**Background**

We are a small robotics team entering a televised contest. A riderless kick scooter has to cross a rope by itself. It must still look like a scooter, with a deck, two wheels in line and a handlebar. We need one machine this year and no series will follow. It has to be running in our hands within weeks, because most of the season will go into tuning it. This is a middle-priced project: sound parts are worth paying for, show parts are not.

**Goals**

- Cross 25 m of rope in under 45 seconds, including stretches that rise 10 degrees.
- Stay upright with no outside help, and recover from a lean of 4 degrees.
- Balance for 15 minutes on one charge.
- Let the crew change batteries, drop out the rear wheel and reach the electronics with hand tools.

**Constraints**

- The contest supplies the rope, which is 10 to 12 mm thick.
- No part of the machine may hang below the rope.
- The start platform and flight case allow 1,000 mm length, 350 mm width and 700 mm height.
- One person lifts it onto the rope, so it may weigh 14 kg at most.
- It runs on the 18 V power-tool batteries that we already own.
- A stop button on the machine and a radio command must each cut every drive.
- It will fall during tuning. We run it over a net or on a slack safety sling, and it needs a place for that sling which takes a catch of 1,300 N.
- People will lean on it. A push of 120 N on any cover over moving parts must not press the cover onto them.
- It is used in dry conditions, with light wind at most.

# The design

**What the rope asks**

I budget 10.7 kg, but a tally by groups comes nearer 12, so I size the loads for 12 kg. I put the centre of mass 165 mm up. At 4 degrees of lean the toppling moment is 12 x 9.81 x 0.165 x sin 4° = 1.4 N m; I size for 5 degrees, 1.7 N m. On a 10 degree rise gravity pulls back with 12 x 9.81 x sin 10° = 20 N. With an allowance for the rope wedging in the wheels, I call it 26 N.

Nothing may hang below the rope, so a pendulum weight is out and balance has to be active. The simplest way is a reaction wheel about the roll axis. A 60 W motor that suits these batteries peaks at 0.4 N m, which is under a third of what 4 degrees needs. If I tilt a spinning flywheel instead, precession does the work. A steel rim 256 mm outside, 216 inside and 20 high, on an aluminium web, has about 0.037 kg m². At 3,000 rpm it holds 0.037 x 314 = 11.6 N m s. Nodding it at 49 degrees a second gives 11.6 x 0.855 = 10 N m.

A second, counter-rotating gyro would cancel the yaw that a single one makes when tilted. One of the same size would add about 5 kg and break the 14 kg limit; two half-size ones would need a second gimbal, servo and spindle to build and tune. With one, the yaw at 20 degrees of tilt is 10 x sin 20° = 3.4 N m, or 6 N sideways at each wheel over the 585 mm wheelbase. The grooves can hold that: the rope would climb a flank only at 45 x tan 60° = 78 N.

**A top-heavy gyro**

A gimbal axis through the rim's plane would balance the flywheel's weight. The arms, posts and bearing housings would then stand outside the 290 mm drum. At 8 + 5 + 8 + 11 mm a side, that makes 354 mm before any gap between drum and arm, and 350 is the limit. So the pivot goes under the drum, 95 mm below the rim's middle, with the spin motor hanging between the arms.

The price is weight to hold. I estimate 1.9 N m at full tilt on the slope, 1.3 to start the cradle and 11.6 x 0.2 = 2.3 from a roll of 0.2 rad/s. That is 5.5 N m. The servo is rated at 2.1 N m, so it cannot do this directly. Through 32 and 96 teeth it gives about 6 N m rated and 60 degrees a second free. The margin is thin and rests on estimates: the load is to be reckoned from weighed parts before release, and over 6 N m it needs a stronger servo. Travel is 20 degrees each way; rubber-sleeved pins stop the arms at 22, and the drum would not reach the tray before 26.

The gear centres of 64 mm depend on one steel plate, where the housing's pilot, the servo's nest and the bridge's dowel holes are cut in one set-up. The bridge carries the pinion's free end.

The flywheel cannot sit on the motor's 5 mm shaft: 10 N m of precession would bend it at about 815 MPa. It gets its own 15 mm spindle in two 6002 bearings 34 mm apart, which see 10 / 0.034 = 294 N each. A flexible coupling brings only torque from the motor.

The drum is polycarbonate. An eight-armed aluminium spider carries the posts under its 5 mm lid.

**Gripping and pulling**

Each wheel is a turned aluminium sheave in two halves that clamp a rubber liner with a 60 degree V. A 10 mm rope touches it 40.5 mm from the front axle. The V doubles the grip, so with about 45 N on the front wheel the climb asks a friction of 26 / (2 x 45) = 0.3. The rear wheel carries more weight, but dropouts, side plates and batteries crowd it. The front has open sides, so I drive there.

The spin motor's type, at 0.12 N m, would pull only 8 N through a 3:1 gear pair. A 42 mm motor with an 8:1 gearhead, rated 0.5 N m, gives 0.5 x 3 x 0.95 / 0.0405 = 35 N. A steel pinion of 24 teeth drives a brass gear of 72 on a live steel axle, in two 6900 bearings.

Left open, this pair would catch a hand that leans on the machine. The motor bracket's 3 mm flange therefore runs on over the gear, 4 mm off it, and stands on two posts from the fork plate's lower ears. An 18 mm strip, welded to the flange, closes the rim 2 mm off the teeth. A push of 120 N midway between the posts, carried by a 35 mm wide band of the flange, bends it 120 x 84³ / (48 x 70,000 x 79) = 0.3 mm. On the rim, the same push moves the strip about 0.4 mm.

The steering turns 2.5 degrees each way, only to line up the two grooves, and is then clamped.

**Frame and side balance**

The deck is a 50 x 20 x 2 mm 6061 box tube. With all 12 kg at mid-wheelbase the moment is 118 x 585 / 4 = 17 N m. That is about 10 MPa in the full tube and less at the cable slot, where the moment is smaller. Milled blocks back its walls under the neck and the pedestal.

The sling is choked round the welded neck, a 25 x 35 x 2 tube bolted between two plates. A catch of 1,300 N bends it at the upper bolt with 1,300 x cos 55° x 0.070 = 52 N m, about 25 MPa. The two 3 mm plates carry more: just above the deck 1,300 x cos 55° x 0.122 = 91 N m, about 80 MPa with the pull along them. Weld-softened 6061 yields near 100.

The drive motor hangs left: 0.38 kg at 107 mm. The 6 Ah battery and the servo therefore go on the right and the 2 Ah battery on the left. The gear guard adds 0.085 kg at 65 mm on the left. Two steel weights of 46 g, at 77 mm on the right, offset it and give the last fine trim; two of 7 g would offset only a sixth of it.

**One machine, no tooling**

For one machine, nothing may wait for a mould or die. Metal plates are laser-cut and, where needed, bent; the drum's discs are routed. Tubes are sawn, round parts turned, blocks milled, and the cable cowl and sensor holder printed in PA12. Where laser or bending accuracy is too coarse, the seat is cut afterwards. Fork plates and motor bracket sit on dowels, one in a hole and one in a slot, so an error in dowel distance does not matter. Motors, servo, drivers, sensors and bearings are bought; the batteries are the team's.

**Leads and the stop**

The left battery feeds the spin motor; the right one feeds travel and, through a 12 V converter, the servo and the lights. Each has a 20 A fuse and a relay; the controller is fed from ahead of the relay, through a fuse of its own. The stop button or the radio drops both relays, and a resistor across each rail then brakes its motor.

Drive leads run from the tray through a grommet, the cowl and the deck to the neck. The spin motor's leads cross to the cradle close under the pivot, where the nodding moves them little.

**Building it**

I weld the frame first and bore the bearing seats afterwards. Then come neck, fork and wheels. The gyro is built as a unit, and the flywheel is balanced before the drum closes; the posts are screwed to their base from below. The tray is wired and tried on the bench, then fixed with six screws. The batteries slide off backwards. The rear wheel drops from open slots once its nut is slack.

**Against the brief**

- Crossing time: free speed is 1.06 m/s, and I expect 0.9 on the climb, so about 28 s. To be tested.
- Lean: just before full tilt 10 x cos 20° = 9.4 N m is left against 1.4; at the end of its travel the gyro gives nothing more. The torque is there; recovery depends on the control and is to be tested.
- Charge: at rated torque the spin motor draws about 4.5 A, so 2 Ah less the spin-up lasts some 25 minutes. The right pack gives under 7 A and lasts longer. The charge is enough by calculation; the run itself is to be tested.
- Service with hand tools: met. The batteries unlatch by hand, and the boards lie open on the tray. The rear axle's nut sits behind the side plate and is reached from below, with an open spanner in the 15 mm gap.
- Rope of 10 to 12 mm: both sizes seat on the V's flanks, 40.5 and 42 mm from the front axle, between its root at 36 and its edge at 43. Met.
- Nothing below the rope: the wheel rims are lowest and end no lower than 2 mm under the rope's centre. Met.
- Size: about 880 mm long with the stop lead's loop, 310 wide, 620 high with the handlebar as set. Met there; raised by more than 80 mm, the bar would pass 700.
- Mass: 10.7 to 12 kg against 14, before the guards named below. To be weighed with them.
- 18 V batteries: used. Whether the team's include a 2 and a 6 Ah pack that fit the adapters is to be asked.
- Stop: both ways cut all three drives. The flywheel holds 1.8 kJ and needs about a minute to lose most of it. The circuits of both boards are still to be laid out, so this is to be tested.
- Sling: neck and hinge plates hold by calculation; hinge welds, bolts and deck are to be worked out, then tested.
- Leaning: 120 N at the lid's middle bends it about 4 mm and the spider under 1, and the flywheel is 6 mm below. Only about 1 mm is left for the sheet's tolerance and creep, so the lid isn't shown to pass until these are worked out; a push on the drum's wall, or on its floor from below, is to be tested. The travel gears' guard gives 0.3 of 4 mm at its face and 0.4 of 2 mm at its rim: met by calculation. Missed at the gimbal's gears, the travel gears' inner side and the cradle's gaps, as named below.
- Dry use, light wind: the machine is not sealed, nor need it be; the wind's push is still to be worked out against the gyro's torque.
- Looks: deck, two wheels in line and handlebar are there. Met.
- Cost: not costed. The light strips are only for show and must go, unless the team wants them. Delivery within weeks: to be confirmed with the suppliers.

Weak spots remain. Stopping also ends the balancing, so the robot falls. The gimbal has no slip clutch, so a fall may break the servo: one must be added before tuning. No axis has a mechanical brake; on a 10 degree slope a stopped machine creeps back, and whether it needs a brake is a question for the team. The gimbal's gears and the cradle run open, and fingers can still reach the travel gears from the fork's side, so hands stay away while it is live. As people will lean on it, the gimbal's gears, the travel gears' inner side and the gaps that the cradle closes as it nods must get fixed guards that stand the 120 N push before the machine is released. The model still lacks these guards. Their shape has to be worked out round the sweep of the toothed sector and the drum, and round the front axle. At full tilt the drum passes 10 mm from the tray, so whether a guard fits there is still to be checked.

design.py (build123d, millimetres) builds the pieces and their assembly, and ends with product, the parts list, where each made piece names the folder of its shop programs. Its other words: bodies: what moves as one, the first standing still; joins: how the copies of a body hold; joints: a tree, each at 0 in the pose drawn; holds_by: the pair that keeps a setting, or hand, or load; stops: copies that meet at the end of a range; couples: gears, screws, belts and cables; rolls: how it runs on the floor; cables: drawn only; order: each copy with the way it comes from, and how far; show: about six seconds of the product at work; comes_out: pulls right out; along: threaded on before the wire is fixed; yearly: how many are made in a year; spec: the ratings, loads, sizes and flows of such a product; drives: what moves each axis; balances: it walks, flies, swims or balances. Part 1 of 4:

FILE: design.py
"""Rope scooter: a riderless kick scooter that crosses a rope, kept upright by a gimballed flywheel."""
import math
from functools import cache

from build123d import *


# ---------------------------------------------------------------- axes
WHEELBASE = 585
FRONT_R, REAR_R = 45, 65
RAKE = 10                                   # the steering axis runs through the front axle
FOLD_X, FOLD_Z, NECK_SLOPE = 109, 82, 55
PIVOT_X, PIVOT_Z = 310, 136                 # gimbal axis
GIMBAL_RANGE, STEER_TRIM = 20, 2.5          # the drum would reach the tray at 26

# ---------------------------------------------------------------- threads, fits, gears
PITCH = {2: 0.4, 2.5: 0.45, 3: 0.5, 4: 0.7, 5: 0.8, 6: 1}
CLEAR = {2: 2.4, 2.5: 2.9, 3: 3.4, 4: 4.5, 5: 5.5, 6: 6.6, 8: 8.4}
LEAD = 0.5                                  # lead-in chamfer
EDGE_BREAK = 0.3                            # on cut edges that a hand or the rope meets
TUBE_R = 2                                  # outer corners of the drawn box tubes
SLIP = 0.03                                 # taken off a spigot that enters a reamed hole
SEAT_FIT, JOURNAL_FIT = 0.01, 0.005         # interference of a bearing's one tight ring: seat M7, or journal k5
RING_PLAY, DOWEL_PLAY = 0.01, 0.02          # its other ring slides: seat H7, or journal g6; play of a dowel in the piece that is taken off
CLINCH_HOLE, STUD_HOLE, TAPPING_HOLE = 5.4, 4.2, 2.3   # for M4 clinch nuts, M3 clinch standoffs and 2.9 tapping screws
MODULE, GEAR_TEETH, PINION_TEETH, BACKLASH = 1, 72, 24, 0.08
CENTRES = MODULE * (GEAR_TEETH + PINION_TEETH) / 2
RATIO = GEAR_TEETH / PINION_TEETH
GEAR_R, PINION_R = MODULE * (GEAR_TEETH / 2 + 1), MODULE * (PINION_TEETH / 2 + 1)
SECTOR_TEETH, SERVO_PINION_TEETH = 96, 32
SERVO_X, GIMBAL_RATIO = MODULE * (SECTOR_TEETH + SERVO_PINION_TEETH) / 2, SECTOR_TEETH / SERVO_PINION_TEETH
SECTOR_R, SERVO_PINION_R = MODULE * (SECTOR_TEETH / 2 + 1), MODULE * (SERVO_PINION_TEETH / 2 + 1)
# bore, outside, width, outside of the inner ring
BEARINGS = {"625": (5, 16, 5, 8.5), "608": (8, 22, 7, 12.5), "6900": (10, 22, 6, 13.8), "6000": (10, 26, 8, 15.1),
            "6002": (15, 32, 9, 20.4), "6705": (25, 32, 4, 27.6), "6805": (25, 37, 7, 28.8)}

# ---------------------------------------------------------------- deck (x from its nose; the cowl's and the light strip's from the front axle)
DECK_X, DECK_Z, DECK_L, DECK_W, DECK_H, DECK_WALL, NOSE_MITRE = 100, 54, 462, 50, 20, 2, 25
DECK_TOP = DECK_Z + DECK_H / 2
WHEEL_SLOT_X, WHEEL_SLOT_W, WHEEL_SLOT_R = 414, 26, 6
RISER_X, RISER_L, RISER_W = 376, 32, 12     # the leads leave the deck here
BLOCK_L, BLOCK_W, BLOCK_H = 60, 45.6, 15.6
CHANNEL_W, CHANNEL_H = 16, 10
NOSE_BLOCK_X, NOSE_PITCH = 47, 42
BASE_BOLTS = (18, 28)
DROPOUT_BOLTS = (-60, -35)                  # from the rear axle
COWL_X, COWL_W, COWL_WALL, COWL_BOLTS = 478, 18, 2, (52, 32)
COWL_FOOT = (68, 44, 2.5)
COWL_OUTLINE = [(-34, 0), (-33, 16), (-13, 34), (7, 43), (34, 28), (34, 0)]
COWL_EXIT_X, COWL_EXIT_D = 7, 12
STRIP_X, STRIP_L, STRIP_H, STRIP_T, LED_PITCH, LEDS = 332, 320, 13, 3, 1000 / 60, 19

# ---------------------------------------------------------------- neck (x up its length from the fold pin)
NECK_H, NECK_W, NECK_WALL, NECK_GAP, NECK_EARS = 35, 25, 2, 2, 13
NECK_TO_STEM = 90 - NECK_SLOPE + RAKE
HINGE_T, HINGE_L, LOCK_PIN_X = 3, 80, 42
FOLD_SLEEVE_D, FOLD_SLEEVE_L = 12, NECK_W - 0.1   # takes the bolt's pull across the hollow neck
TIE_HOLE, TIE_HOLE_D, UPPER_TIE_X = (66, 10), 6, 92
LUG_W, LUG_T, LUG_X, LUG_Z, LOCK_X, LOCK_HOLE, SHIM_T = 20, 10, 21, 76, 29, 7.5, 1   # steering lock

# ---------------------------------------------------------------- fork and stem (z up the steering axis from the axle)
HEAD_Z, HEAD_L, HEAD_D, HEAD_BORE, LOWER_CUP_D, UPPER_CUP_D = 96, 108, 35, 30, 37, 42
CROWN_Z, CROWN_H, CROWN_L, CROWN_W, TAIL_X = 52, 40, 38, 36, 36
CROWN_BOLT_X, CROWN_BOLT_Z = 14, (60, 82)
FORK_DOWELS, FORK_DOWEL, FORK_DOWEL_IN = [(-6, 84), (6, 84)], (3, 10), 4   # locate both fork plates and the motor's bracket on the crown
DOWEL_HOLE, DOWEL_SLOT_L = FORK_DOWEL[0] + DOWEL_PLAY, 4   # the front dowel stands in a hole, the rear one in a slot that points at it
PLUG_D, STEERER_D, STEERER_BORE, STEERER_Z, STEERER_TOP = 22, 25, 12, 56, 258
NUT_H, NUT_AF, NUT_COLLAR = 7, 32, 1
STEM_Z, STEM_L, STEM_D, STEM_WALL, SLIT_W, SLIT_L = 221, 319, 28.6, 1.7, 3, 28   # drawn telescoping tube
CLAMP_D, CLAMP_H, CLAMP_LUG_X, CLAMP_LUG_W, CLAMP_BOLT_X, CLAMP_FILLET = 38, 18, 33, 20, 25, 3.2
CLAMP_BORE = STEM_D + 0.2
CLAMP_Z = (STEM_Z + 1, STEM_Z + STEM_L - CLAMP_H - 1)
BAR_Z, POST_D, POST_WALL, POST_L, POST_SHORT = 566, 25, 1.5, 236, 7
BAR_OUT = BAR_Z - STEM_Z - STEM_L           # the bar's height over the stem, set by the quick release
SLEEVE_D, SLEEVE_WALL, SLEEVE_L, BUTTON_Y = 26.9, 2.3, 92, 32
BAR_D, BAR_WALL, BAR_L = 22, 1.5, 306
BAR_SEAT_D, BAR_SEAT_L, BAR_PLUG_FIT = 19.2, 14, 0.08   # reamed for the knurled end plugs
GRIP_L, GRIP_D, GRIP_BORE, GRIP_RING_D, GRIP_RING_L, BAR_PLUG_HEAD, BAR_PLUG_L, BAR_DIMPLE = 107, 32, 21.5, 35, 7, 2, 12, 4
FORK_T = 4
FORK_Y = CROWN_W / 2 + FORK_T
FORK_OUTLINE = [(-19, 90), (-19, 53), (-26, 44), (-26, 12), (-31, 6), (-31, -11), (-17, -25), (11, -25), (25, -11), (25, 20), (42, 33), (42, 44), (19, 53), (19, 90)]
PILOT_HOLE, PILOT_L = 24, 3                 # reamed for the spigot of each bearing housing
PILOT_D = PILOT_HOLE - SLIP
AXLE_FLANGE_D, AXLE_FLANGE_T, AXLE_BOSS_D, AXLE_HOUSING_H, AXLE_BOLT_R = 48, 4, 28, 8, 19.5
AXLE_Y = FORK_Y + AXLE_HOUSING_H            # outer face of the front bearings
HOLDER_SIZE, HOLDER_AT, HOLDER_BOLT, HALL_ANGLE = (20, 25, 8), (-11, 37), (-12, 40), 102
HALL_D, HALL_L, HALL_HOLE, HALL_GAP, HALL_R = 6, 20, 6.2, 1, 30
POLE_WHEEL_D, POLE_WHEEL_T = 49.6, 7        # its rim runs beside the wheel sensor; the loose flange passes over it

# ---------------------------------------------------------------- wheels (z along the axle, towards the left)
WHEEL_W, HUB_W, GROOVE_DEPTH, GROOVE_ROOT, FLARE = 19, 24, 11, 8.6, 15
LINER_IN, LINER_SQUEEZE = 2, 0.3            # the liner's edge lies so far inside the rim
VEE_ANGLE, VEE_APEX_IN, VEE_ROOT = 60, 12, 3   # a rope of 10 to 12 wedges between the liner's flanks, clear of its root
WHEEL_BOLT_IN, WHEEL_SPIGOT_IN, WHEEL_RECESS_IN, WHEEL_RECESS = 15, 20, 8, 2   # measured in from the rim
FRONT_HUB_D, REAR_HUB_D, HUB_BORE = 20, 30, 10.05
SPOKES, SPOKE_W, SPOKE_R = 6, 7, (19, 40)
KEY_W, KEY_L, KEY_DEPTH, HUB_KEYWAY = 3, 16, 1.8, 6.4  # DIN 6885

# ---------------------------------------------------------------- travel drive
GEAR_Y, GEAR_W, GEAR_BOLT_R, GEAR_RECESS, GEAR_RECESS_R = 56, 12, 10, 4, (15.5, 30)
GEAR_SLOT_R, GEAR_SLOT_W, GEAR_SLOT_ARC, GEAR_CBORE = 22, 7, 40, (7.5, 4.5)
GEAR_FLANGE_D, GEAR_FLANGE_T = 28, 8
MESH_ANGLE = 12                             # the motor lies so far behind the steering axis
MOTOR_X, MOTOR_Z = CENTRES * math.sin(math.radians(MESH_ANGLE)), CENTRES * math.cos(math.radians(MESH_ANGLE))
MOTOR_Y = 75
MOTOR_D, MOTOR_L, MOTOR_RING_D, MOTOR_BOSS_D, MOTOR_BOLTS, MOTOR_SHAFT, MOTOR_FLAT = 42, 60, 44.5, 17.5, 29, 5, 2   # 750-size face
MOTOR_PILOT, TERMINAL_Y, TERMINAL_L = MOTOR_BOSS_D + SLIP, 15, 6
GEARMOTOR_L, GEARHEAD_L = 64, 20            # the drive motor has a planetary stage in the front of its can
GEARHEAD_PILOT, GEARHEAD_BOLT_R, GEARHEAD_SHAFT, GEARHEAD_FLAT = 25, 16, 8, 3.5   # face of a 42 mm gearhead
DRIVE_SHAFT_L, SPIN_SHAFT_L = 25, 17
PINION_HUB_D, PINION_HUB_L = 18, 7
BRACKET_T, BRACKET_BEND, SHELF_Z, BRACKET_TOP, BRACKET_FRONT, BRACKET_R = 3, 3, 70, 90, -19, 21
STRUT_AT, STRUT_TAB, STRUT_L = (36, 39), 14, MOTOR_Y - BRACKET_T - FORK_Y   # props the motor's flange off the fork
GUARD_R, GUARD_PINION_R, GUARD_T, GUARD_W, GUARD_TOP = 39, 19.5, 2, 18, 62   # the strip round both gears; it ends under the bracket's shelf
GUARD_POSTS = [(-42, -20), (42, -20)]       # prop the flange where it covers the gear

# ---------------------------------------------------------------- pedestal and gimbal (z from the gimbal axis)
POST_W, POST_T, POST_Y, POST_TOP, BASE_T, POST_FOOT_X = 32, 8, 57, 17, 6, 9
POST_FOOT = DECK_TOP + BASE_T - PIVOT_Z
PILLOW_T, PILLOW_BOLTS = 11, 24
PILLOW_Y = POST_Y + POST_T + PILLOW_T
STOP_R, STOP_SLOT_W, STOP_SLOT_ARC = 25, 12.5, 41
PIN_D, PIN_COLLAR, BUFFER_D, BUFFER_L = 8, (12, 4), 11, 8   # stop pin and its rubber sleeve
POST_BOLTS = [(-8.5, -36), (8.5, -36)]
FOOT_DOWEL, FOOT_DOWEL_IN = (4, 10), 6      # one locates each post on the base
SERVO_PLATE_BOLTS = [*POST_BOLTS, (0, -53)]
ARM_W, ARM_T, ARM_Y, ARM_TOP, ARM_BOLT_X = 28, 8, 44, 63, 8
ARM_HOLE_Z, ARM_HOLE_PITCH, ARM_HOLES = 16, 10, 5
FAN_R, FAN_ANGLE = 37, 40
TRUNNION_SPIGOT, TRUNNION_D, TRUNNION_THREAD, CIRCLIP_GROOVE = 8, 14.5, 12, (9.6, 1.1)   # DIN 471
TRUNNION_SEAT = PILLOW_Y - ARM_Y - ARM_T
TRUNNION_L, TRUNNION_FLOAT = TRUNNION_SEAT + 3, 0.5   # the right bearing locates the cradle, and the left one floats
SECTOR_T, SECTOR_ANGLE = 8, 7.5 * 360 / SECTOR_TEETH   # fifteen teeth
SECTOR_WINDOW_X, SECTOR_WINDOW_D = 32, 14
SECTOR_BOLTS = (ARM_HOLE_Z, ARM_HOLE_Z + ARM_HOLE_PITCH)
SERVO_SIZE, SERVO_NOSE, SERVO_CORNER = (58.5, 33.5, 44), 13.75, 3   # XM540 case
HORN_D, HORN_T, HORN_SUNK, HORN_BOLT_R, HORN_BOLTS = 26, 3, 1.5, 11, 8   # the horn stands 3 out of the case and is sunk 1.5 into it
SERVO_BOLTS = [(x, z) for x in (10.5, -21.5) for z in (-13.5, 13.5)]
SERVO_NEST, NEST_PLAY = 1, 0.05             # the case is located in a milled pocket of its plate
SERVO_HUB_D, SERVO_HUB_L, SERVO_PILOT, PILOT_DEPTH = 27.5, 9, 10, 12
STUB_D, STUB_L, STUB_FLOAT = 7.5, 4, 1      # the pinion's stub slides in its outer bearing, and puts no thrust on the servo
BRIDGE_SIZE, BRIDGE_SPAN, BRIDGE_T, BRIDGE_LIP = (22, 62), 38, 6, 13
BRIDGE_BOLTS, BRIDGE_DOWELS, BRIDGE_DOWEL, BRIDGE_DOWEL_IN = [(-5, -25), (5, 25)], [(5, -25), (-5, 25)], (3, 8), 5
SERVO_PLATE_T, TRIM_AT, TRIM_D, TRIM_L = 4, (-27, -4), 20, 20
SERVO_PLATE_OUTLINE = [(-35, -12), (-16, -12), (-16, -43), (-6, -59), (6, -59), (16, -43), (26, -20), (42, -20), (52, -32), (76, -32), (82, -20), (82, 20), (76, 32),
                       (52, 32), (42, 20), (-10, 20), (-16, 14), (-16, 4), (-35, 4)]
SERVO_PLATE_WINDOW = (31, 18)               # place and size of a lightening hole
ENCODER_T = 7
SPIN_FACE, MOTOR_PLATE_T, TUBE_W, TUBE_WALL, TUBE_BOLTS = 17, 6, 50, 3, 39
REGISTER_D, REGISTER_L = 46, 2              # one bore through cradle plate and motor tube centres the spindle's housing and the motor's plate
TUBE_Z = SPIN_FACE + MOTOR_PLATE_T - REGISTER_L
WINDOW_Y, WINDOW_Z, WINDOW_SIZE, WINDOW_R = -9, 35, (11, 18), 3.5   # passes a key but no finger; kept inside the tube's face
COUPLING_D, COUPLING_L, COUPLING_Z, COUPLING_SCREW = 19, 22, 24, 4.5
TACHO_Z = COUPLING_Z + COUPLING_L - COUPLING_SCREW   # level with the upper clamp screw
CLIP_Z, CLIP_SIZE, CLIP_BORE = -13, (12, 10, 10), 6.6   # holds the spin motor's leads on the left arm
CRADLE_SIZE, FLOOR_BOLTS = (60, 112, 6), (46, 76)
FLOOR_Z = ARM_TOP + CRADLE_SIZE[2]
CARTRIDGE_Z, CARTRIDGE_L, CARTRIDGE_D, CARTRIDGE_FLANGE_D, CARTRIDGE_FLANGE_T = 54, 43, 40, 66, 8
WAVE_SPRING, WAVE_STRIP = (31.5, 26.5, 2), 0.4   # outside, bore and fitted height; it preloads the spindle's bearings
SINK_Z, SINK_H, SINK_R, SINK_FINS, SINK_ARC = -14, 24, 32, 9, 150

# ---------------------------------------------------------------- drum and flywheel
DRUM_D, DRUM_H, DRUM_WALL, DISC_EDGE = 290, 51, 1.5, 2
FLOOR_T, LID_T = 3, 5                       # inside the wall
SPIDER_T, SPIDER_HUB_R, SPIDER_ARM_W = 5, 55, (18, 10)
DRUM_POSTS, DRUM_POST_R, DRUM_TIE_R, DRUM_TIE_ANGLE = 8, 137, 139, 222
DRUM_POST_L = DRUM_H - FLOOR_T - SPIDER_T - LID_T
SEAM_ANGLE, SEAM_RIVET_Z, SEAM_RIVET_D = 178, (10, 25.5), 2
RIM_Z, RIM_D, RIM_BORE, RIM_H, RIM_LIP = 84, 256, 216, 20, 3
WEB_Z, WEB_D, WEB_T, RIM_BOLT_R, RIM_BOLTS = RIM_Z + RIM_H, 244, 5, 115, 8
WEB_WINDOW_D, WEB_WINDOW_R, WEB_WINDOWS = 56, 68, 6
SPINDLE_END, SPINDLE_TAIL_D, SPINDLE_FLANGE_D, SPINDLE_SPIGOT, WEB_BOLT_R = 35.5, 8, 44, 20, 16

# ---------------------------------------------------------------- rear frame (x and y from the rear axle, seen from the left)
DROPOUT_T = 4
DROPOUT_Y = DECK_W / 2 + DROPOUT_T
DROPOUT_OUTLINE = [(-75, -21), (10, -21), (63, 13), (63, 61), (-13, 61), (-25, 45), (-47, 45), (-67, 30), (-75, 5)]
SPACER_D, SPACER_L, SIDE_BOLTS = 8, 15, [(-5, 53), (55, 53), (47, 19)]
SIDE_T, SIDE_BEND, SIDE_CORNER, SIDE_FLANGE, FLANGE_BOLT_Y, FLANGE_BOLT_X = 3, 3, 3, 22, 58, (-30, 40, 158)
SIDE_Y = DROPOUT_Y + SPACER_L
TRAY_X, TRAY_L, TRAY_W, TRAY_T, TRAY_TOP = 480, 315, 144, 2, 151
SIDE_TOP = TRAY_TOP - TRAY_T - REAR_R
SIDE_OUTLINE = [(-45, SIDE_TOP), (-45, 43), (-31, 43), (-31, -7), (80, -7), (98, 33), (160, 33), (205, 72), (205, SIDE_TOP)]
ADAPTER_X, ADAPTER_Z, ADAPTER_SIZE, ADAPTER_BOLTS = (-2, 48), 18, (90, 72, 23), (40, 30)
ADAPTER_Y = SIDE_Y + SIDE_T + SPACER_L
ADAPTER_FLOOR, ADAPTER_CBORE, RAIL_W, RAIL_NECK, RAIL_H, RAIL_STOP = 9, 4.5, 52, 44, 9, 10   # slide rail of the battery
PACK_L, PACK_W, PACK_T = 113, 75, (44, 62)  # the thicker right-hand pack offsets the drive motor
ADAPTER_EAR_AT, ADAPTER_EAR_W, ADAPTER_EAR_T = (-32, 41), 13, 6
FUSE_SIZE, FUSE_X, FUSE_IN, FUSE_GRIP = (11, 16, 3.8), 25, 11, 0.04   # a mini blade fuse in each adapter's edge
EDGE_CLIP_X, EDGE_CLIP_OUT, EDGE_CLIP_GRIP, EDGE_CLIP_BORE = 557, 7, 5, 7   # holds each battery lead off the tray's edge

# ---------------------------------------------------------------- on the tray
BOARD_T, STUD_L = 1.6, 8
BOARD_Z = TRAY_TOP - TRAY_T + STUD_L
CONTROL_AT, CONTROL_SIZE, CONTROL_BOLTS = (567, -40), (84, 60), (76, 52)
SIGNAL_PLUGS = {"imu": (-27, -24), "radio": (-13.5, -24), "spin": (0, -24), "drive": (13.5, -24), "encoder": (-27, 24), "tacho": (-13.5, 24), "wheel": (0, 24)}
LIGHT_PLUGS = {"left light": (26, 15), "right light": (36, 15)}
CONTROL_PLUGS = {**SIGNAL_PLUGS, **LIGHT_PLUGS, "servo": (13.5, 24), "converter": (26.5, 24), "logic": (27.5, -23)}
POWER_AT, POWER_SIZE, POWER_BOLTS = (681, -33), (104, 70), (94, 60)
BATTERY_PLUGS = {"left": (-33, -28), "right": (3, 29)}
POWER_PLUGS = {**BATTERY_PLUGS, "spin": (-10, -28), "drive": (8, -25), "converter": (44, 0), "stop": (43, 16), "logic": (22, 29)}
XT60_SIZE, XT60_PINS, XT30_SIZE, XT30_PINS = (15.8, 8.2, 24), 7.2, (10.2, 5.2, 19), 5   # AMASS XT60 and XT30
XH_SIZE, XH2_SIZE, EH_SIZE, VH_SIZE = (12.4, 5.8, 10), (7.4, 5.8, 10), (10, 3.8, 9), (11.8, 8.5, 16)   # JST XH 4 and 2 way, EH and VH 3 way
MINI_FIT_SIZE, MINI_FIT_PINS = (9.6, 9.6, 23), 4.2   # Molex Mini-Fit Jr. 2 x 2
XT60_HOLE, XT60_LYING_HOLE, XT30_HOLE, VH_HOLE, VH_PINS = 4.5, 2.7, 1.8, 1.7, 3.96
SPIN_PLUG_AT, SPIN_PLUG_TILT = (452, -25, 134), -8   # hangs in the spin motor's leads
DRIVER_AT, DRIVER_SIZE, DRIVER_BOLTS, TERMINAL_H = [(655, 32), (705, 32)], (40, 50), (32, 42), 12
CONVERTER_AT, CONVERTER_SIZE = (580, 34), (46, 32, 16)
STOP_AT, STOP_SIZE, STOP_BOLTS, STOP_THREAD, START_BUTTON = (770, 22), (42, 44, 44), 28, 10, (14, 5)
IMU_AT, IMU_SIZE, PAD_T, RADIO_SIZE = (518, 42), (26, 26, 9), 6, (22, 30, 8)
LOW_POSTS, LOW_POST_L = [(500, -16), (520, -16), (486, 66), (508, 66)], 50   # the front two are set back out of the drum's sweep
LOW_SHELF, RADIO_AT = [(495, -21), (531, -21), (531, 71), (481, 71), (481, 59), (495, 40)], (518, 6)
TALL_POSTS_AT, TALL_POSTS, TALL_POST_L = (678, 0), (126, 90), 100
SHELF_T, SHELF_EDGE, SHELF_PLUG_X, SHELF_PLUG_Y = 3, 5, (692, 730), -20
POWER_D, SIGNAL_D = 3, 2.2                  # silicone cores of 1.5 mm2; sheathed signal leads
GROMMET_AT, GROMMET_D, GROMMET_BORE = (519, 6), 26, 21

# ---------------------------------------------------------------- frames
LEFT, RIGHT, DOWN, FORWARD, BACK = Rot(90, 0, 0), Rot(-90, 0, 0), Rot(180, 0, 0), Rot(0, -90, 0), Rot(0, 90, 0)
STEER = Pos(0, 0, FRONT_R) * Rot(0, RAKE, 0)
NECK = Pos(FOLD_X, 0, FOLD_Z) * Rot(0, NECK_SLOPE, 0) * Rot(0, 0, 180)
GIMBAL = Pos(PIVOT_X, 0, PIVOT_Z)
REAR = Pos(WHEELBASE, 0, REAR_R)
HEAD_ON_NECK = NECK.inverse() * STEER       # the steering axis as the neck sees it
LUG_END = (STEER.inverse() * NECK * Pos(0, 0, -NECK_H / 2)).position
LUG_L = LUG_END.X + (LUG_END.Z - LUG_Z - LUG_T / 2) * math.tan(math.radians(NECK_TO_STEM)) - LUG_X
NECK_FOOT = -(FOLD_Z - DECK_TOP - NECK_GAP) / math.sin(math.radians(NECK_SLOPE))
NECK_REACH = HEAD_ON_NECK.position.X - HEAD_ON_NECK.position.Z / math.tan(math.radians(NECK_TO_STEM))
NECK_CUT = NECK_REACH - NECK_EARS / math.sin(math.radians(NECK_TO_STEM))
ON_BED = (Align.CENTER, Align.CENTER, Align.MIN)
HANGING = (Align.CENTER, Align.CENTER, Align.MAX)
SIDES = (-1, 1)


def outward(x, y, z):
    """A place whose z points away from the wheel plane."""
    return Pos(x, y, z) * (LEFT if y < 0 else RIGHT)


def inward(x, y, z):
    """A place whose z points towards the wheel plane."""
    return Pos(x, y, z) * (RIGHT if y < 0 else LEFT)


def fitted(size, tight):
    """Journal, seat and width for a bearing whose "inner" or "outer" ring is pressed; the other one slides."""
    bore, outside, width, _ = BEARINGS[size]
    return (bore + JOURNAL_FIT, outside + RING_PLAY, width) if tight == "inner" else (bore - RING_PLAY, outside - SEAT_FIT, width)


def polar(r, angle):
    return r * math.cos(math.radians(angle)), r * math.sin(math.radians(angle))


def circle_of(r, count, first=0):
    return [polar(r, first + k * 360 / count) for k in range(count)]


def corners(size, at=(0, 0)):
    return [(at[0] + i * size[0] / 2, at[1] + j * size[1] / 2) for i in SIDES for j in SIDES]


def half_section(points):
    """The section of a turned piece from (r, z) corners; a third number chamfers the corner, or rounds it if negative."""
    with BuildSketch(Plane.XZ) as section:
        with BuildLine():
            Polyline([p[:2] for p in points], close=True)
        make_face()
        for r, z, edge in (p for p in points if len(p) == 3):
            corner = section.vertices().sort_by_distance((r, z, 0))[0]
            chamfer(corner, edge) if edge > 0 else fillet(corner, -edge)
    return section.sketch


def outline(points, radius=0):
    """A plate's outline with its corners rounded."""
    with BuildSketch() as plate:
        with BuildLine():
            Polyline(points, close=True)
        make_face()
        if radius:
            fillet(plate.vertices(), radius)
    face = plate.face()
    return face if face.normal_at().Z > 0 else -face


def turned(section):
    with BuildPart() as part:
        revolve(half_section(section), Axis.Z)
    return part.part


def bush_section(d, bore, length, edge=0.3):
    return [(bore / 2, 0, edge), (d / 2, 0, edge), (d / 2, length, edge), (bore / 2, length, edge)]


@cache
def involute(teeth):
    """A spur gear's outline, pressure angle 20, with a tooth on +X."""
    pitch = MODULE * teeth / 2
    base, tip, root = pitch * math.cos(math.radians(20)), pitch + MODULE, pitch - 1.25 * MODULE
    roll = lambda r: math.tan(math.acos(base / r)) - math.acos(base / r)
    half = lambda r: math.degrees((math.pi * MODULE / 2 - BACKLASH) / (2 * pitch) + roll(pitch) - roll(max(r, base)))
    with BuildSketch() as gear:
        with BuildLine():
            for k in range(teeth):
                at = k * 360 / teeth
                for way in SIDES:
                    ThreePointArc([polar(r, at + way * half(r)) for r in (root, pitch, tip)])
                ThreePointArc([polar(tip, at + way * half(tip)) for way in (-1, 0, 1)])
                Line(polar(root, at + half(root)), polar(root, at + 360 / teeth - half(root)))
        make_face()
    return gear.sketch


def drilled(d, depth):
    """A plain hole down from the current places."""
    Cylinder(d / 2, depth, align=HANGING, mode=Mode.SUBTRACT)


def tapped(d, depth):
    """A blind tapped hole down from the current places, drilled four pitches deeper."""
    core, floor = (d - PITCH[d]) / 2, depth + math.ceil(4 * PITCH[d])
    hole = [(0, 0), (d / 2, 0), (d / 2, -depth), (core, -depth), (core, -floor), (0, -floor - core / math.tan(math.radians(59)))]
    add(Solid.revolve(half_section(hole).face(), 360, Axis.Z), mode=Mode.SUBTRACT)


def reamed(d, depth):
    """A blind hole for a dowel, down from the current places."""
    floor = depth + LEAD
    hole = [(0, 0), (d / 2, 0), (d / 2, -floor), (0, -floor - d / 2 / math.tan(math.radians(59)))]
    add(Solid.revolve(half_section(hole).face(), 360, Axis.Z), mode=Mode.SUBTRACT)


def lead_in(d, *heights):
    """Chamfers the mouths of a hole on the z axis."""
    for z in heights:
        revolve(half_section([(0, z - LEAD), (d / 2, z - LEAD), (d / 2 + LEAD, z), (d / 2, z + LEAD), (0, z + LEAD)]), Axis.Z, mode=Mode.SUBTRACT)


def countersunk(d):
    """A through hole for an ISO 10642 screw."""
    CounterSinkHole(CLEAR[d] / 2, 1.125 * d, counter_sink_angle=90)


# ================================================================ deck and neck
@cache
def make_deck():
    overhang = DECK_H / 2 * math.tan(math.radians(NOSE_MITRE))
    with BuildPart() as part:
        with BuildSketch(Plane.YZ.offset(-overhang)):
            RectangleRounded(DECK_W, DECK_H, TUBE_R)
            Rectangle(DECK_W - 2 * DECK_WALL, DECK_H - 2 * DECK_WALL, mode=Mode.SUBTRACT)
        extrude(amount=DECK_L + overhang)
        split(bisect_by=Plane(Rot(0, -NOSE_MITRE, 0) * BACK))
        with BuildSketch():
            with Locations((DECK_L, 0)):
                RectangleRounded(2 * (DECK_L - WHEEL_SLOT_X), WHEEL_SLOT_W, WHEEL_SLOT_R)
        extrude(amount=DECK_H, both=True, mode=Mode.SUBTRACT)
        with BuildSketch():
            with Locations((RISER_X, 0)):
                SlotOverall(RISER_L, RISER_W)
        extrude(amount=DECK_H, mode=Mode.SUBTRACT)
        with Locations([Pos(NOSE_BLOCK_X + s * NOSE_PITCH / 2, 0, 0) * LEFT for s in SIDES]):
            Hole(CLEAR[4] / 2)
        with Locations([Pos(WHEELBASE + x - DECK_X, 0, 0) * LEFT for x in DROPOUT_BOLTS]):
            Hole(CLEAR[5] / 2)
        with Locations(Pos(0, 0, DECK_H / 2)):
            with Locations(corners(BASE_BOLTS, (PIVOT_X - DECK_X, 0))):
                drilled(CLEAR[5], DECK_WALL)
            with Locations(corners(COWL_BOLTS, (COWL_X - DECK_X, 0))):
                drilled(TAPPING_HOLE, DECK_WALL)
    return part.part


@cache
def make_deck_block():
    """Backs the deck's wall under the hinge and the pedestal; the leads run in its channel"""
    with BuildPart() as part:
        Box(BLOCK_L, BLOCK_W, BLOCK_H, align=HANGING)
        with Locations((0, 0, -BLOCK_H)):
            Box(BLOCK_L, CHANNEL_W, CHANNEL_H, align=ON_BED, mode=Mode.SUBTRACT)
        with Locations(corners(BASE_BOLTS)):
            Hole(5 / 2)
        with Locations([outward(x, y, DECK_WALL - DECK_H / 2) for x, y in corners((NOSE_PITCH, BLOCK_W))]):
            tapped(4, 9)
    return part.part


@cache
def make_hinge_plate():
    slope = math.radians(NECK_SLOPE)
    foot = lambda y: (-(FOLD_Z - DECK_TOP + y * math.cos(slope)) / math.sin(slope), y)
    with BuildPart() as part:
        with BuildSketch() as plate:
            add(outline([foot(-NECK_H / 2), (HINGE_L, -NECK_H / 2), (HINGE_L, NECK_H / 2), foot(NECK_H / 2)]))
            fillet(plate.vertices().group_by(Axis.X)[-1], 5)
        extrude(amount=HINGE_T)
        with Locations((0, 0), (LOCK_PIN_X, 0)):
            Hole(CLEAR[6] / 2)
        with Locations(TIE_HOLE):
            Hole(TIE_HOLE_D / 2)
    return part.part


@cache
def make_neck():
    with BuildPart() as part:
        with BuildSketch(Plane.YZ.offset(NECK_FOOT - NECK_H)):
            RectangleRounded(NECK_W, NECK_H, TUBE_R)
            Rectangle(NECK_W - 2 * NECK_WALL, NECK_H - 2 * NECK_WALL, mode=Mode.SUBTRACT)
        extrude(amount=NECK_REACH - NECK_FOOT + 2 * NECK_H)
        split(bisect_by=Plane(Pos(NECK_FOOT, 0, 0) * Rot(0, NECK_SLOPE, 0)))
        split(bisect_by=Plane(HEAD_ON_NECK * Pos(NECK_EARS, 0, 0) * BACK))
        with Locations(HEAD_ON_NECK * Pos(0, 0, HEAD_Z)):
            Cylinder(HEAD_D / 2, HEAD_L, align=ON_BED, mode=Mode.SUBTRACT)
        with Locations(LEFT):
            with Locations((0, 0), (LOCK_PIN_X, 0)):
                Hole(FOLD_SLEEVE_D / 2)
            with Locations(TIE_HOLE):
                Hole(TIE_HOLE_D / 2)
    return part.part


FOLD_SLEEVE = bush_section(FOLD_SLEEVE_D - 2 * SLIP, CLEAR[6], FOLD_SLEEVE_L)


@cache
def make_fold_sleeve():
    return turned(FOLD_SLEEVE)


@cache
def make_lock_lug():
    """Welded under the neck; the crown's tail is clamped to it"""
    lean = LUG_T / 2 * math.tan(math.radians(NECK_TO_STEM))
    with BuildPart() as part:
        with BuildSketch(Plane.XZ):
            add(outline([(0, -LUG_T / 2), (LUG_L + lean, -LUG_T / 2), (LUG_L - lean, LUG_T / 2), (0, LUG_T / 2)]))
        extrude(amount=LUG_W / 2, both=True)
        with Locations((LOCK_X - LUG_X, 0)):
            Hole(5 / 2)
    return part.part


(LOWER_JOURNAL, LOWER_SEAT_D, LOWER_SEAT_L), (UPPER_JOURNAL, UPPER_SEAT_D, UPPER_SEAT_L) = fitted("6705", "inner"), fitted("6805", "outer")


def head_tube_section(stock=0):
    """stock is what is left on each side of the bearing seats."""
    lower, upper = LOWER_SEAT_D / 2 - stock, UPPER_SEAT_D / 2 - stock
    return [(lower, 0, 0.3 + stock), (LOWER_CUP_D / 2, 0, LEAD), (LOWER_CUP_D / 2, 8), (HEAD_D / 2, 12), (HEAD_D / 2, HEAD_L - 12),
            (UPPER_CUP_D / 2, HEAD_L - 9), (UPPER_CUP_D / 2, HEAD_L, 1), (upper, HEAD_L, LEAD + stock), (upper, HEAD_L - UPPER_SEAT_L),
            (HEAD_BORE / 2, HEAD_L - UPPER_SEAT_L), (HEAD_BORE / 2, LOWER_SEAT_L), (lower, LOWER_SEAT_L)]


@cache
def make_head_tube():
    with BuildPart() as part:
        revolve(half_section(head_tube_section()), Axis.Z)
    return part.part


@cache
def make_cowl():
    """Covers the leads where they rise from the deck, ahead of the rear wheel."""
    with BuildPart() as part:
        with BuildSketch():
            RectangleRounded(*COWL_FOOT[:2], 4)
        extrude(amount=COWL_FOOT[2])
        with BuildSketch(Plane.XZ) as shell:
            add(outline(COWL_OUTLINE))
            fillet(shell.vertices().filter_by(lambda v: v.Y > 0), 8)
        extrude(amount=COWL_W / 2, both=True)
        with BuildSketch(Plane.XZ):
            add(shell.sketch_local)
            offset(amount=-COWL_WALL)
            Rectangle(COWL_FOOT[0] - 3 * COWL_WALL, 3 * COWL_WALL)
        extrude(amount=COWL_W / 2 - COWL_WALL, both=True, mode=Mode.SUBTRACT)
        with Locations((COWL_EXIT_X, 0)):
            Hole(COWL_EXIT_D / 2)
        with Locations(corners(COWL_BOLTS)):
            Hole(CLEAR[3] / 2)
    return part.part


# ================================================================ fork, stem and handlebar
CROWN_TOP, TAIL_TOP = CROWN_Z + CROWN_H, LUG_Z - SHIM_T
CROWN_BOLTS = [(s * CROWN_BOLT_X, z) for z in CROWN_BOLT_Z for s in SIDES]
HALL_AT = polar(HALL_R, HALL_ANGLE)


@cache
def make_crown():
    with BuildPart() as part:
        Box(CROWN_L, CROWN_W, CROWN_H, align=ON_BED)
        Box(TAIL_X, CROWN_W, TAIL_TOP - CROWN_Z, align=(Align.MIN, Align.CENTER, Align.MIN))
        Hole(PLUG_D / 2)
        chamfer(part.edges().filter_by(GeomType.CIRCLE).sort_by(Axis.Z)[-1], LEAD)
        with Locations((LOCK_X, 0)):
            Hole(LOCK_HOLE / 2)
        with Locations([Pos(-CROWN_L / 2, 0, z - CROWN_Z) * FORWARD for z in CROWN_BOLT_Z]):
            drilled(CLEAR[5], CROWN_L / 2)
        with Locations([outward(x, s * CROWN_W / 2, z - CROWN_Z) for x, z in CROWN_BOLTS for s in SIDES]):
            tapped(4, 10)
        with Locations([outward(x, s * CROWN_W / 2, z - CROWN_Z) for x, z in FORK_DOWELS for s in SIDES]):
            reamed(FORK_DOWEL[0], FORK_DOWEL_IN)
    return part.part


THREAD_Z = HEAD_Z + HEAD_L - 1              # headset thread M25 x 1, from here to the top
STEERER = [(STEERER_BORE / 2, STEERER_Z, LEAD), ((PLUG_D - SLIP) / 2, STEERER_Z, LEAD), ((PLUG_D - SLIP) / 2, CROWN_TOP), (27 / 2, CROWN_TOP), (27 / 2, HEAD_Z),
           (LOWER_JOURNAL / 2, HEAD_Z), (LOWER_JOURNAL / 2, HEAD_Z + LOWER_SEAT_L), (UPPER_JOURNAL / 2, HEAD_Z + LOWER_SEAT_L + 1),
           (UPPER_JOURNAL / 2, THREAD_Z - 2), (STEERER_D / 2 - 0.8, THREAD_Z - 2), (STEERER_D / 2 - 0.8, THREAD_Z), (UPPER_JOURNAL / 2, THREAD_Z),
           (UPPER_JOURNAL / 2, STEERER_TOP, 0.8), (STEERER_BORE / 2, STEERER_TOP, 1)]


@cache
def make_steerer():
    with BuildPart() as part:
        revolve(half_section(STEERER), Axis.Z)
        with Locations([Pos(-PLUG_D / 2, 0, z) * FORWARD for z in CROWN_BOLT_Z]):
            drilled(5, PLUG_D / 2)
    return part.part


def dowel_seats():
    """The hole places a plate on the crown; the slot keeps it from turning, and takes up the error in the dowels' distance."""
    with BuildSketch() as seats:
        with Locations(FORK_DOWELS[0]):
            Circle(DOWEL_HOLE / 2)
        with Locations(FORK_DOWELS[1]):
            SlotOverall(DOWEL_SLOT_L, DOWEL_HOLE)
    return seats.sketch


@cache
def make_fork_plate():
    with BuildPart() as part:
        extrude(outline(FORK_OUTLINE, 2), FORK_T)
        with BuildSketch():
            SlotCenterPoint((0, GUARD_POSTS[0][1]), GUARD_POSTS[1], STRUT_TAB)
        extrude(amount=FORK_T)
        Hole(PILOT_HOLE / 2)
        with PolarLocations(AXLE_BOLT_R, 4):
            Hole(3 / 2)
        with Locations(*CROWN_BOLTS, STRUT_AT, *GUARD_POSTS):
            Hole(CLEAR[4] / 2)
        extrude(dowel_seats(), FORK_T, mode=Mode.SUBTRACT)
        with Locations(HOLDER_BOLT):
            Hole(4 / 2)
        with Locations(HALL_AT):
            Hole(HALL_HOLE / 2)
    return part.part


FRONT_JOURNAL, FRONT_SEAT_D, FRONT_SEAT_L = fitted("6900", "outer")
FRONT_BORE = BEARINGS["6900"][0]
AXLE_HOUSING = [(9, -PILOT_L), (PILOT_D / 2, -PILOT_L, LEAD), (PILOT_D / 2, 0), (AXLE_FLANGE_D / 2, 0, 0.3), (AXLE_FLANGE_D / 2, AXLE_FLANGE_T, LEAD),
                (AXLE_BOSS_D / 2, AXLE_FLANGE_T), (AXLE_BOSS_D / 2, AXLE_HOUSING_H, LEAD), (FRONT_SEAT_D / 2, AXLE_HOUSING_H, LEAD),
                (FRONT_SEAT_D / 2, AXLE_HOUSING_H - FRONT_SEAT_L), (9, AXLE_HOUSING_H - FRONT_SEAT_L)]


@cache
def make_axle_housing():
    with BuildPart() as part:
        revolve(half_section(AXLE_HOUSING), Axis.Z)
        with PolarLocations(AXLE_BOLT_R, 4):
            Hole(CLEAR[3] / 2)
    return part.part


@cache
def make_motor_bracket():
    """A Z of sheet: foot on the left fork plate, shelf, and the motor's flange, which also covers the gear; its dowel seats and the motor's pilot are cut after bending and welding."""
    t, r, rear = BRACKET_T, BRACKET_BEND, MOTOR_X + BRACKET_R
    foot, flange = -FORK_Y, -MOTOR_Y
    with BuildPart() as part:
        with BuildSketch(Plane.YZ.offset(BRACKET_FRONT)) as section:
            add(outline([(foot, BRACKET_TOP), (foot - t, BRACKET_TOP), (foot - t, SHELF_Z), (flange, SHELF_Z), (flange, MOTOR_Z - BRACKET_R),
                         (flange + t, MOTOR_Z - BRACKET_R), (flange + t, SHELF_Z - t), (foot, SHELF_Z - t)]))
            for y, z, radius in ((foot - t, SHELF_Z, r), (flange + t, SHELF_Z - t, r), (foot, SHELF_Z - t, r + t), (flange, SHELF_Z, r + t)):
                fillet(section.vertices().sort_by_distance((y, z, 0))[0], radius)
        extrude(amount=rear - BRACKET_FRONT)
        with BuildSketch():
            add(outline([(BRACKET_FRONT, foot - t - r), (BRACKET_FRONT, flange), (MOTOR_X - BRACKET_R, flange), (MOTOR_X - BRACKET_R, flange + t + r)]))
        extrude(amount=BRACKET_TOP, mode=Mode.SUBTRACT)
        with BuildSketch(Plane.XZ):
            with Locations((MOTOR_X, MOTOR_Z)):
                Rectangle(2 * BRACKET_R, BRACKET_R, align=(Align.CENTER, Align.MAX))
                Circle(BRACKET_R, mode=Mode.SUBTRACT)
            add(outline([(CROWN_L / 2, BRACKET_TOP), (rear, SHELF_Z + 2 * r), (rear, BRACKET_TOP)]))
        extrude(amount=MOTOR_Y, mode=Mode.SUBTRACT)
        with BuildSketch(Plane.XZ.offset(MOTOR_Y)):
            SlotCenterPoint(((MOTOR_X + STRUT_AT[0]) / 2, (MOTOR_Z + STRUT_AT[1]) / 2), STRUT_AT, STRUT_TAB)
            Circle(GUARD_R + GUARD_T + 1)
            SlotCenterPoint((0, GUARD_POSTS[0][1]), GUARD_POSTS[1], STRUT_TAB)
            with Locations(STRUT_AT, *GUARD_POSTS):
                Circle(CLEAR[4] / 2, mode=Mode.SUBTRACT)
        extrude(amount=-t)
        with Locations(Pos(MOTOR_X, flange, MOTOR_Z) * LEFT):
            drilled(GEARHEAD_PILOT, t)
            with PolarLocations(GEARHEAD_BOLT_R, 4, 45):
                drilled(CLEAR[3], t)
        extrude(Plane.XZ.offset(FORK_Y) * dowel_seats(), t, mode=Mode.SUBTRACT)
        with Locations([outward(x, foot - t, z) for x, z in CROWN_BOLTS[2:]]):
            drilled(CLEAR[4], t)
    return part.part


@cache
def make_gear_guard():
    """A strip bent round both gears and welded to the motor bracket"""
    with BuildPart() as part:
        with BuildSketch():
            for grow, mode in ((GUARD_T, Mode.ADD), (0, Mode.SUBTRACT)):
                for x, z, r in ((0, 0, GUARD_R), (MOTOR_X, MOTOR_Z, GUARD_PINION_R)):
                    with Locations((x, z)):
                        Circle(r + grow, mode=mode)
            with Locations((MOTOR_X, GUARD_TOP)):
                Rectangle(2 * BRACKET_R, BRACKET_R, align=(Align.CENTER, Align.MIN), mode=Mode.SUBTRACT)
        extrude(amount=GUARD_W)
    return part.part


@cache
def make_sensor_holder():
    with BuildPart() as part:
        with BuildSketch():
            with Locations(HOLDER_AT):
                RectangleRounded(*HOLDER_SIZE[:2], 1.5)
        extrude(amount=HOLDER_SIZE[2])
        with Locations(HOLDER_BOLT):
            Hole(CLEAR[4] / 2)
        with Locations(HALL_AT):
            Hole(HALL_HOLE / 2)
    return part.part


def tube(d, wall, length):
    """A round tube along z from the origin."""
    Cylinder(d / 2, length, align=ON_BED)
    Cylinder(d / 2 - wall, length, align=ON_BED, mode=Mode.SUBTRACT)


@cache
def make_stem():
    with BuildPart() as part:
        tube(STEM_D, STEM_WALL, STEM_L)
        with BuildSketch(Plane.YZ):
            with Locations((0, 0), (0, STEM_L)):
                SlotOverall(2 * SLIT_L, SLIT_W, rotation=90)
        extrude(amount=-STEM_D, mode=Mode.SUBTRACT)
    return part.part


def clamp_outline():
    with BuildSketch() as collar:
        Circle(CLAMP_D / 2)
        Rectangle(CLAMP_LUG_X, CLAMP_LUG_W, align=(Align.MAX, Align.CENTER))
        fillet(collar.vertices().group_by(Axis.X)[1], CLAMP_FILLET)
        fillet(collar.vertices().group_by(Axis.X)[0], 2)
    return collar.sketch


@cache
def make_stem_clamp():
    with BuildPart() as part:
        with BuildSketch():
            add(clamp_outline())
            Circle(CLAMP_BORE / 2, mode=Mode.SUBTRACT)
            Rectangle(CLAMP_LUG_X, SLIT_W, align=(Align.MAX, Align.CENTER), mode=Mode.SUBTRACT)
        extrude(amount=CLAMP_H)
        with Locations(Pos(-CLAMP_BOLT_X, 0, CLAMP_H / 2) * LEFT):
            Hole(CLEAR[6] / 2)
    return part.part


@cache
def make_bar_post():
    """Slides in the stem; its top is coped to the sleeve."""
    with BuildPart() as part:
        tube(POST_D, POST_WALL, POST_L - POST_SHORT)
        with Locations(Pos(0, 0, POST_L) * LEFT):
            Hole(SLEEVE_D / 2)
    return part.part


@cache
def make_bar_sleeve():
    with BuildPart() as part:
        tube(SLEEVE_D, SLEEVE_WALL, SLEEVE_L)
        with Locations([Pos(-SLEEVE_D / 2, 0, SLEEVE_L / 2 + s * BUTTON_Y) * FORWARD for s in SIDES]):
            drilled(CLEAR[3], SLEEVE_D / 2)
    return part.part


@cache
def make_handlebar():
    with BuildPart() as part:
        tube(BAR_D, BAR_WALL, BAR_L)
        with Locations([Pos(-BAR_D / 2, 0, BAR_L / 2 + s * BUTTON_Y) * FORWARD for s in SIDES]):
            drilled(TAPPING_HOLE, BAR_D / 2)
        with Locations(Pos(0, 0, BAR_L), DOWN):
            drilled(BAR_SEAT_D, BAR_SEAT_L)
    return part.part


GRIP = [(GRIP_BORE / 2, 0), (GRIP_RING_D / 2, 0, -2.5), (GRIP_RING_D / 2, GRIP_RING_L, -8), (GRIP_D / 2, 2 * GRIP_RING_L, -8), (GRIP_D / 2 + 1, GRIP_L / 2, -400),
        (GRIP_D / 2, GRIP_L - 2 * GRIP_RING_L, -8), (GRIP_RING_D / 2, GRIP_L - GRIP_RING_L, -8), (GRIP_RING_D / 2, GRIP_L, -2.5), (GRIP_BORE / 2, GRIP_L)]
BAR_PLUG = [(0, -BAR_PLUG_L), ((BAR_SEAT_D + BAR_PLUG_FIT) / 2, -BAR_PLUG_L, 1), ((BAR_SEAT_D + BAR_PLUG_FIT) / 2, 0), (GRIP_BORE / 2 - 0.1, 0),
            (GRIP_BORE / 2 - 0.1, BAR_PLUG_HEAD, LEAD), (BAR_DIMPLE / 2, BAR_PLUG_HEAD), (0, BAR_PLUG_HEAD - BAR_DIMPLE / 2)]


@cache
def make_grip():
    with BuildPart() as part:
        revolve(half_section(GRIP), Axis.Z)
    return part.part


@cache
def make_bar_plug():
    with BuildPart() as part:
        revolve(half_section(BAR_PLUG), Axis.Z)
    return part.part


# ================================================================ wheels and travel drive
LIP = GROOVE_ROOT / 2 + GROOVE_DEPTH * math.tan(math.radians(FLARE))   # half the groove's mouth
FLANGE_FACE = WHEEL_W / 2 - WHEEL_RECESS
_, REAR_SEAT_D, REAR_SEAT_L = fitted("608", "outer")
REAR_BORE = BEARINGS["608"][0]


def wheel_section(r, hub_d, bore):
    """The hub, the right-hand flange, the liner's seat and the spigot of the loose flange."""
    seat, spigot = r - GROOVE_DEPTH, r - WHEEL_SPIGOT_IN
    return [(hub_d / 2, -HUB_W / 2, LEAD), (hub_d / 2, -WHEEL_W / 2), (r, -WHEEL_W / 2, 0.8), (r, -LIP, EDGE_BREAK), (seat, -GROOVE_ROOT / 2),
            (seat, GROOVE_ROOT / 2, LEAD), (spigot - 0.05, GROOVE_ROOT / 2), (spigot - 0.05, FLANGE_FACE - 1, LEAD),
            (hub_d / 2, FLANGE_FACE - 1), (hub_d / 2, HUB_W / 2, LEAD), *bore]


def flange_section(r):
    return [(r - WHEEL_SPIGOT_IN, GROOVE_ROOT / 2, LEAD), (r - GROOVE_DEPTH, GROOVE_ROOT / 2), (r, LIP, EDGE_BREAK), (r, WHEEL_W / 2, 0.8), (r - WHEEL_RECESS_IN, WHEEL_W / 2),
            (r - WHEEL_RECESS_IN - WHEEL_RECESS, FLANGE_FACE), (r - WHEEL_SPIGOT_IN, FLANGE_FACE)]


FRONT_WHEEL = wheel_section(FRONT_R, FRONT_HUB_D, [(HUB_BORE / 2, HUB_W / 2, 0.3), (HUB_BORE / 2, -HUB_W / 2, 0.3)])
REAR_WHEEL = wheel_section(REAR_R, REAR_HUB_D, [(REAR_SEAT_D / 2, HUB_W / 2, LEAD), (REAR_SEAT_D / 2, HUB_W / 2 - REAR_SEAT_L), (9, HUB_W / 2 - REAR_SEAT_L),
                                                (9, REAR_SEAT_L - HUB_W / 2), (REAR_SEAT_D / 2, REAR_SEAT_L - HUB_W / 2), (REAR_SEAT_D / 2, -HUB_W / 2, LEAD)])


@cache
def make_front_wheel():
    with BuildPart() as part:
        revolve(half_section(FRONT_WHEEL), Axis.Z)
        Box(HUB_KEYWAY, KEY_W, HUB_W, align=(Align.MIN, Align.CENTER, Align.CENTER), mode=Mode.SUBTRACT)
        with PolarLocations(FRONT_R - WHEEL_BOLT_IN, 6):
            Hole(3 / 2)
    return part.part


@cache
def make_rear_wheel():
    with BuildPart() as part:
        revolve(half_section(REAR_WHEEL), Axis.Z)
        with BuildSketch() as windows:
            Circle(SPOKE_R[1])
            Circle(SPOKE_R[0], mode=Mode.SUBTRACT)
            with PolarLocations(SPOKE_R[1] / 2, SPOKES):
                Rectangle(SPOKE_R[1] + 1, SPOKE_W, mode=Mode.SUBTRACT)
            fillet(windows.vertices(), 4.5)
        extrude(amount=HUB_W, both=True, mode=Mode.SUBTRACT)
        chamfer(part.edges(Select.NEW).filter_by(lambda e: abs(e.start_point().Z - e.end_point().Z) < 0.01), EDGE_BREAK)
        with PolarLocations(REAR_R - WHEEL_BOLT_IN, 6):
            Hole(3 / 2)
    return part.part


def wheel_flange(r):
    with BuildPart() as part:
        revolve(half_section(flange_section(r)), Axis.Z)
        with PolarLocations(r - WHEEL_BOLT_IN, 6):
            Hole(CLEAR[3] / 2)
    return part.part

def liner_section(r):
    seat, top, root = r - GROOVE_DEPTH, r - LINER_IN, GROOVE_ROOT / 2 + LINER_SQUEEZE
    side = root + (top - 1 - seat) * math.tan(math.radians(FLARE))
    mouth = (VEE_APEX_IN - LINER_IN) * math.tan(math.radians(VEE_ANGLE / 2))
    floor, flat = r - VEE_APEX_IN + VEE_ROOT, VEE_ROOT * math.tan(math.radians(VEE_ANGLE / 2))
    half = [(seat, root), (top - 1, side), (top, side), (top, mouth), (floor, flat, -1.5)]
    return half + [(x, -z, *edge) for x, z, *edge in reversed(half)]


def liner(r):
    """The rubber V of the groove, squeezed between the wheel's halves"""
    return turned(liner_section(r))


def make_front_flange():
    return wheel_flange(FRONT_R)


def make_rear_flange():
    return wheel_flange(REAR_R)


def make_front_liner():
    return liner(FRONT_R)


def make_rear_liner():
    return liner(REAR_R)


FRONT_SPACER = bush_section(13.5, FRONT_BORE + 0.2, AXLE_Y - FRONT_SEAT_L - HUB_W / 2)
REAR_SPACER = bush_section(12, REAR_BORE + 0.2, (DECK_W - HUB_W) / 2)
HUB_SPACER = bush_section(12, REAR_BORE + 0.2, HUB_W - 2 * REAR_SEAT_L)


@cache
def make_front_spacer():
    return turned(FRONT_SPACER)


@cache
def make_rear_spacer():
    return turned(REAR_SPACER)


def make_hub_spacer():
    return turned(HUB_SPACER)


AXLE_THREAD = (-AXLE_Y + 0.5, -AXLE_Y - 12)  # M8, with a relief at its shoulder
FRONT_AXLE = [(0, AXLE_THREAD[1]), (4, AXLE_THREAD[1], 0.8), (4, AXLE_THREAD[0] - 2.5), (3.1, AXLE_THREAD[0] - 2.5), (3.1, AXLE_THREAD[0]), (FRONT_JOURNAL / 2, AXLE_THREAD[0], LEAD),
              (FRONT_JOURNAL / 2, AXLE_Y), (13.5 / 2, AXLE_Y), (13.5 / 2, GEAR_Y - GEAR_FLANGE_T), (GEAR_FLANGE_D / 2, GEAR_Y - GEAR_FLANGE_T, LEAD), (GEAR_FLANGE_D / 2, GEAR_Y, LEAD),
              ((FRONT_BORE - SLIP) / 2, GEAR_Y), ((FRONT_BORE - SLIP) / 2, GEAR_Y + GEAR_W, LEAD), (0, GEAR_Y + GEAR_W)]


def make_front_axle():
    with BuildPart() as part:
        revolve(half_section(FRONT_AXLE), Axis.Z)
        with BuildSketch(Plane.YZ.offset(FRONT_BORE / 2 - KEY_DEPTH)):
            SlotOverall(KEY_L, KEY_W, rotation=90)
        extrude(amount=KEY_W, mode=Mode.SUBTRACT)
        with PolarLocations(GEAR_BOLT_R, 4):
            Hole(4 / 2)
    return part.part


GEAR_BLANK = [(FRONT_BORE / 2, 0, 0.3), (GEAR_R, 0), (GEAR_R, GEAR_W), (FRONT_BORE / 2, GEAR_W, 0.3)]


def gear_bore(d, length):
    """A gear's bore with a lead-in at both ends."""
    revolve(half_section([(0, 0), (d / 2 + 0.3, 0), (d / 2, 0.3), (d / 2, length - 0.3), (d / 2 + 0.3, length), (0, length)]), Axis.Z, mode=Mode.SUBTRACT)


def make_drive_gear():
    with BuildPart() as part:
        extrude(involute(GEAR_TEETH), GEAR_W)
        gear_bore(FRONT_BORE, GEAR_W)
        with BuildSketch(Plane.XY.offset(GEAR_W)):
            Circle(GEAR_RECESS_R[1])
            Circle(GEAR_RECESS_R[0], mode=Mode.SUBTRACT)
        extrude(amount=-GEAR_RECESS, mode=Mode.SUBTRACT)
        with BuildSketch():
            with PolarLocations(0, 4):
                SlotArc(Edge.make_circle(GEAR_SLOT_R, start_angle=45 - GEAR_SLOT_ARC / 2, end_angle=45 + GEAR_SLOT_ARC / 2), GEAR_SLOT_W)
        extrude(amount=GEAR_W, mode=Mode.SUBTRACT)
        with Locations((0, 0, GEAR_W)), PolarLocations(GEAR_BOLT_R, 4):
            CounterBoreHole(CLEAR[4] / 2, GEAR_CBORE[0] / 2, GEAR_CBORE[1])
    return part.part


DRIVE_PINION = [(GEARHEAD_SHAFT / 2, 0, 0.3), (PINION_HUB_D / 2, 0, LEAD), (PINION_HUB_D / 2, PINION_HUB_L), (PINION_R, PINION_HUB_L),
                (PINION_R, PINION_HUB_L + GEAR_W), (GEARHEAD_SHAFT / 2, PINION_HUB_L + GEAR_W, 0.3)]


def make_drive_pinion():
    with BuildPart() as part:
        Cylinder(PINION_HUB_D / 2, PINION_HUB_L, align=ON_BED)
        chamfer(part.edges().sort_by(Axis.Z)[0], LEAD)
        extrude(Pos(0, 0, PINION_HUB_L) * involute(PINION_TEETH), GEAR_W)
        gear_bore(GEARHEAD_SHAFT, PINION_HUB_L + GEAR_W)
        with Locations(Pos(PINION_HUB_D / 2, 0, PINION_HUB_L / 2) * BACK):
            drilled(4, PINION_HUB_D / 2)
    return part.part


# ================================================================ pedestal and gimbal drive
POST_FEET = corners((2 * POST_FOOT_X, 2 * POST_Y + POST_T))
FOOT_DOWELS = [(0, s * (POST_Y + POST_T / 2)) for s in SIDES]
GIMBAL_SPIGOT_L = POST_T + PILOT_L          # through the post, and on the right into the servo's plate
GIMBAL_JOURNAL, GIMBAL_SEAT_D, GIMBAL_SEAT_L = fitted("6000", "outer")


def make_pedestal_base():
    with BuildPart() as part:
        Box(POST_W, 2 * (POST_Y + POST_T + 2), BASE_T, align=ON_BED)
        fillet(part.edges().filter_by(Axis.Z), 2)
        with Locations(corners(BASE_BOLTS)):
            Hole(CLEAR[5] / 2)
        with Locations(POST_FEET):
            Hole(CLEAR[4] / 2)
        with Locations(FOOT_DOWELS):
            Hole((FOOT_DOWEL[0] + DOWEL_PLAY) / 2)
    return part.part
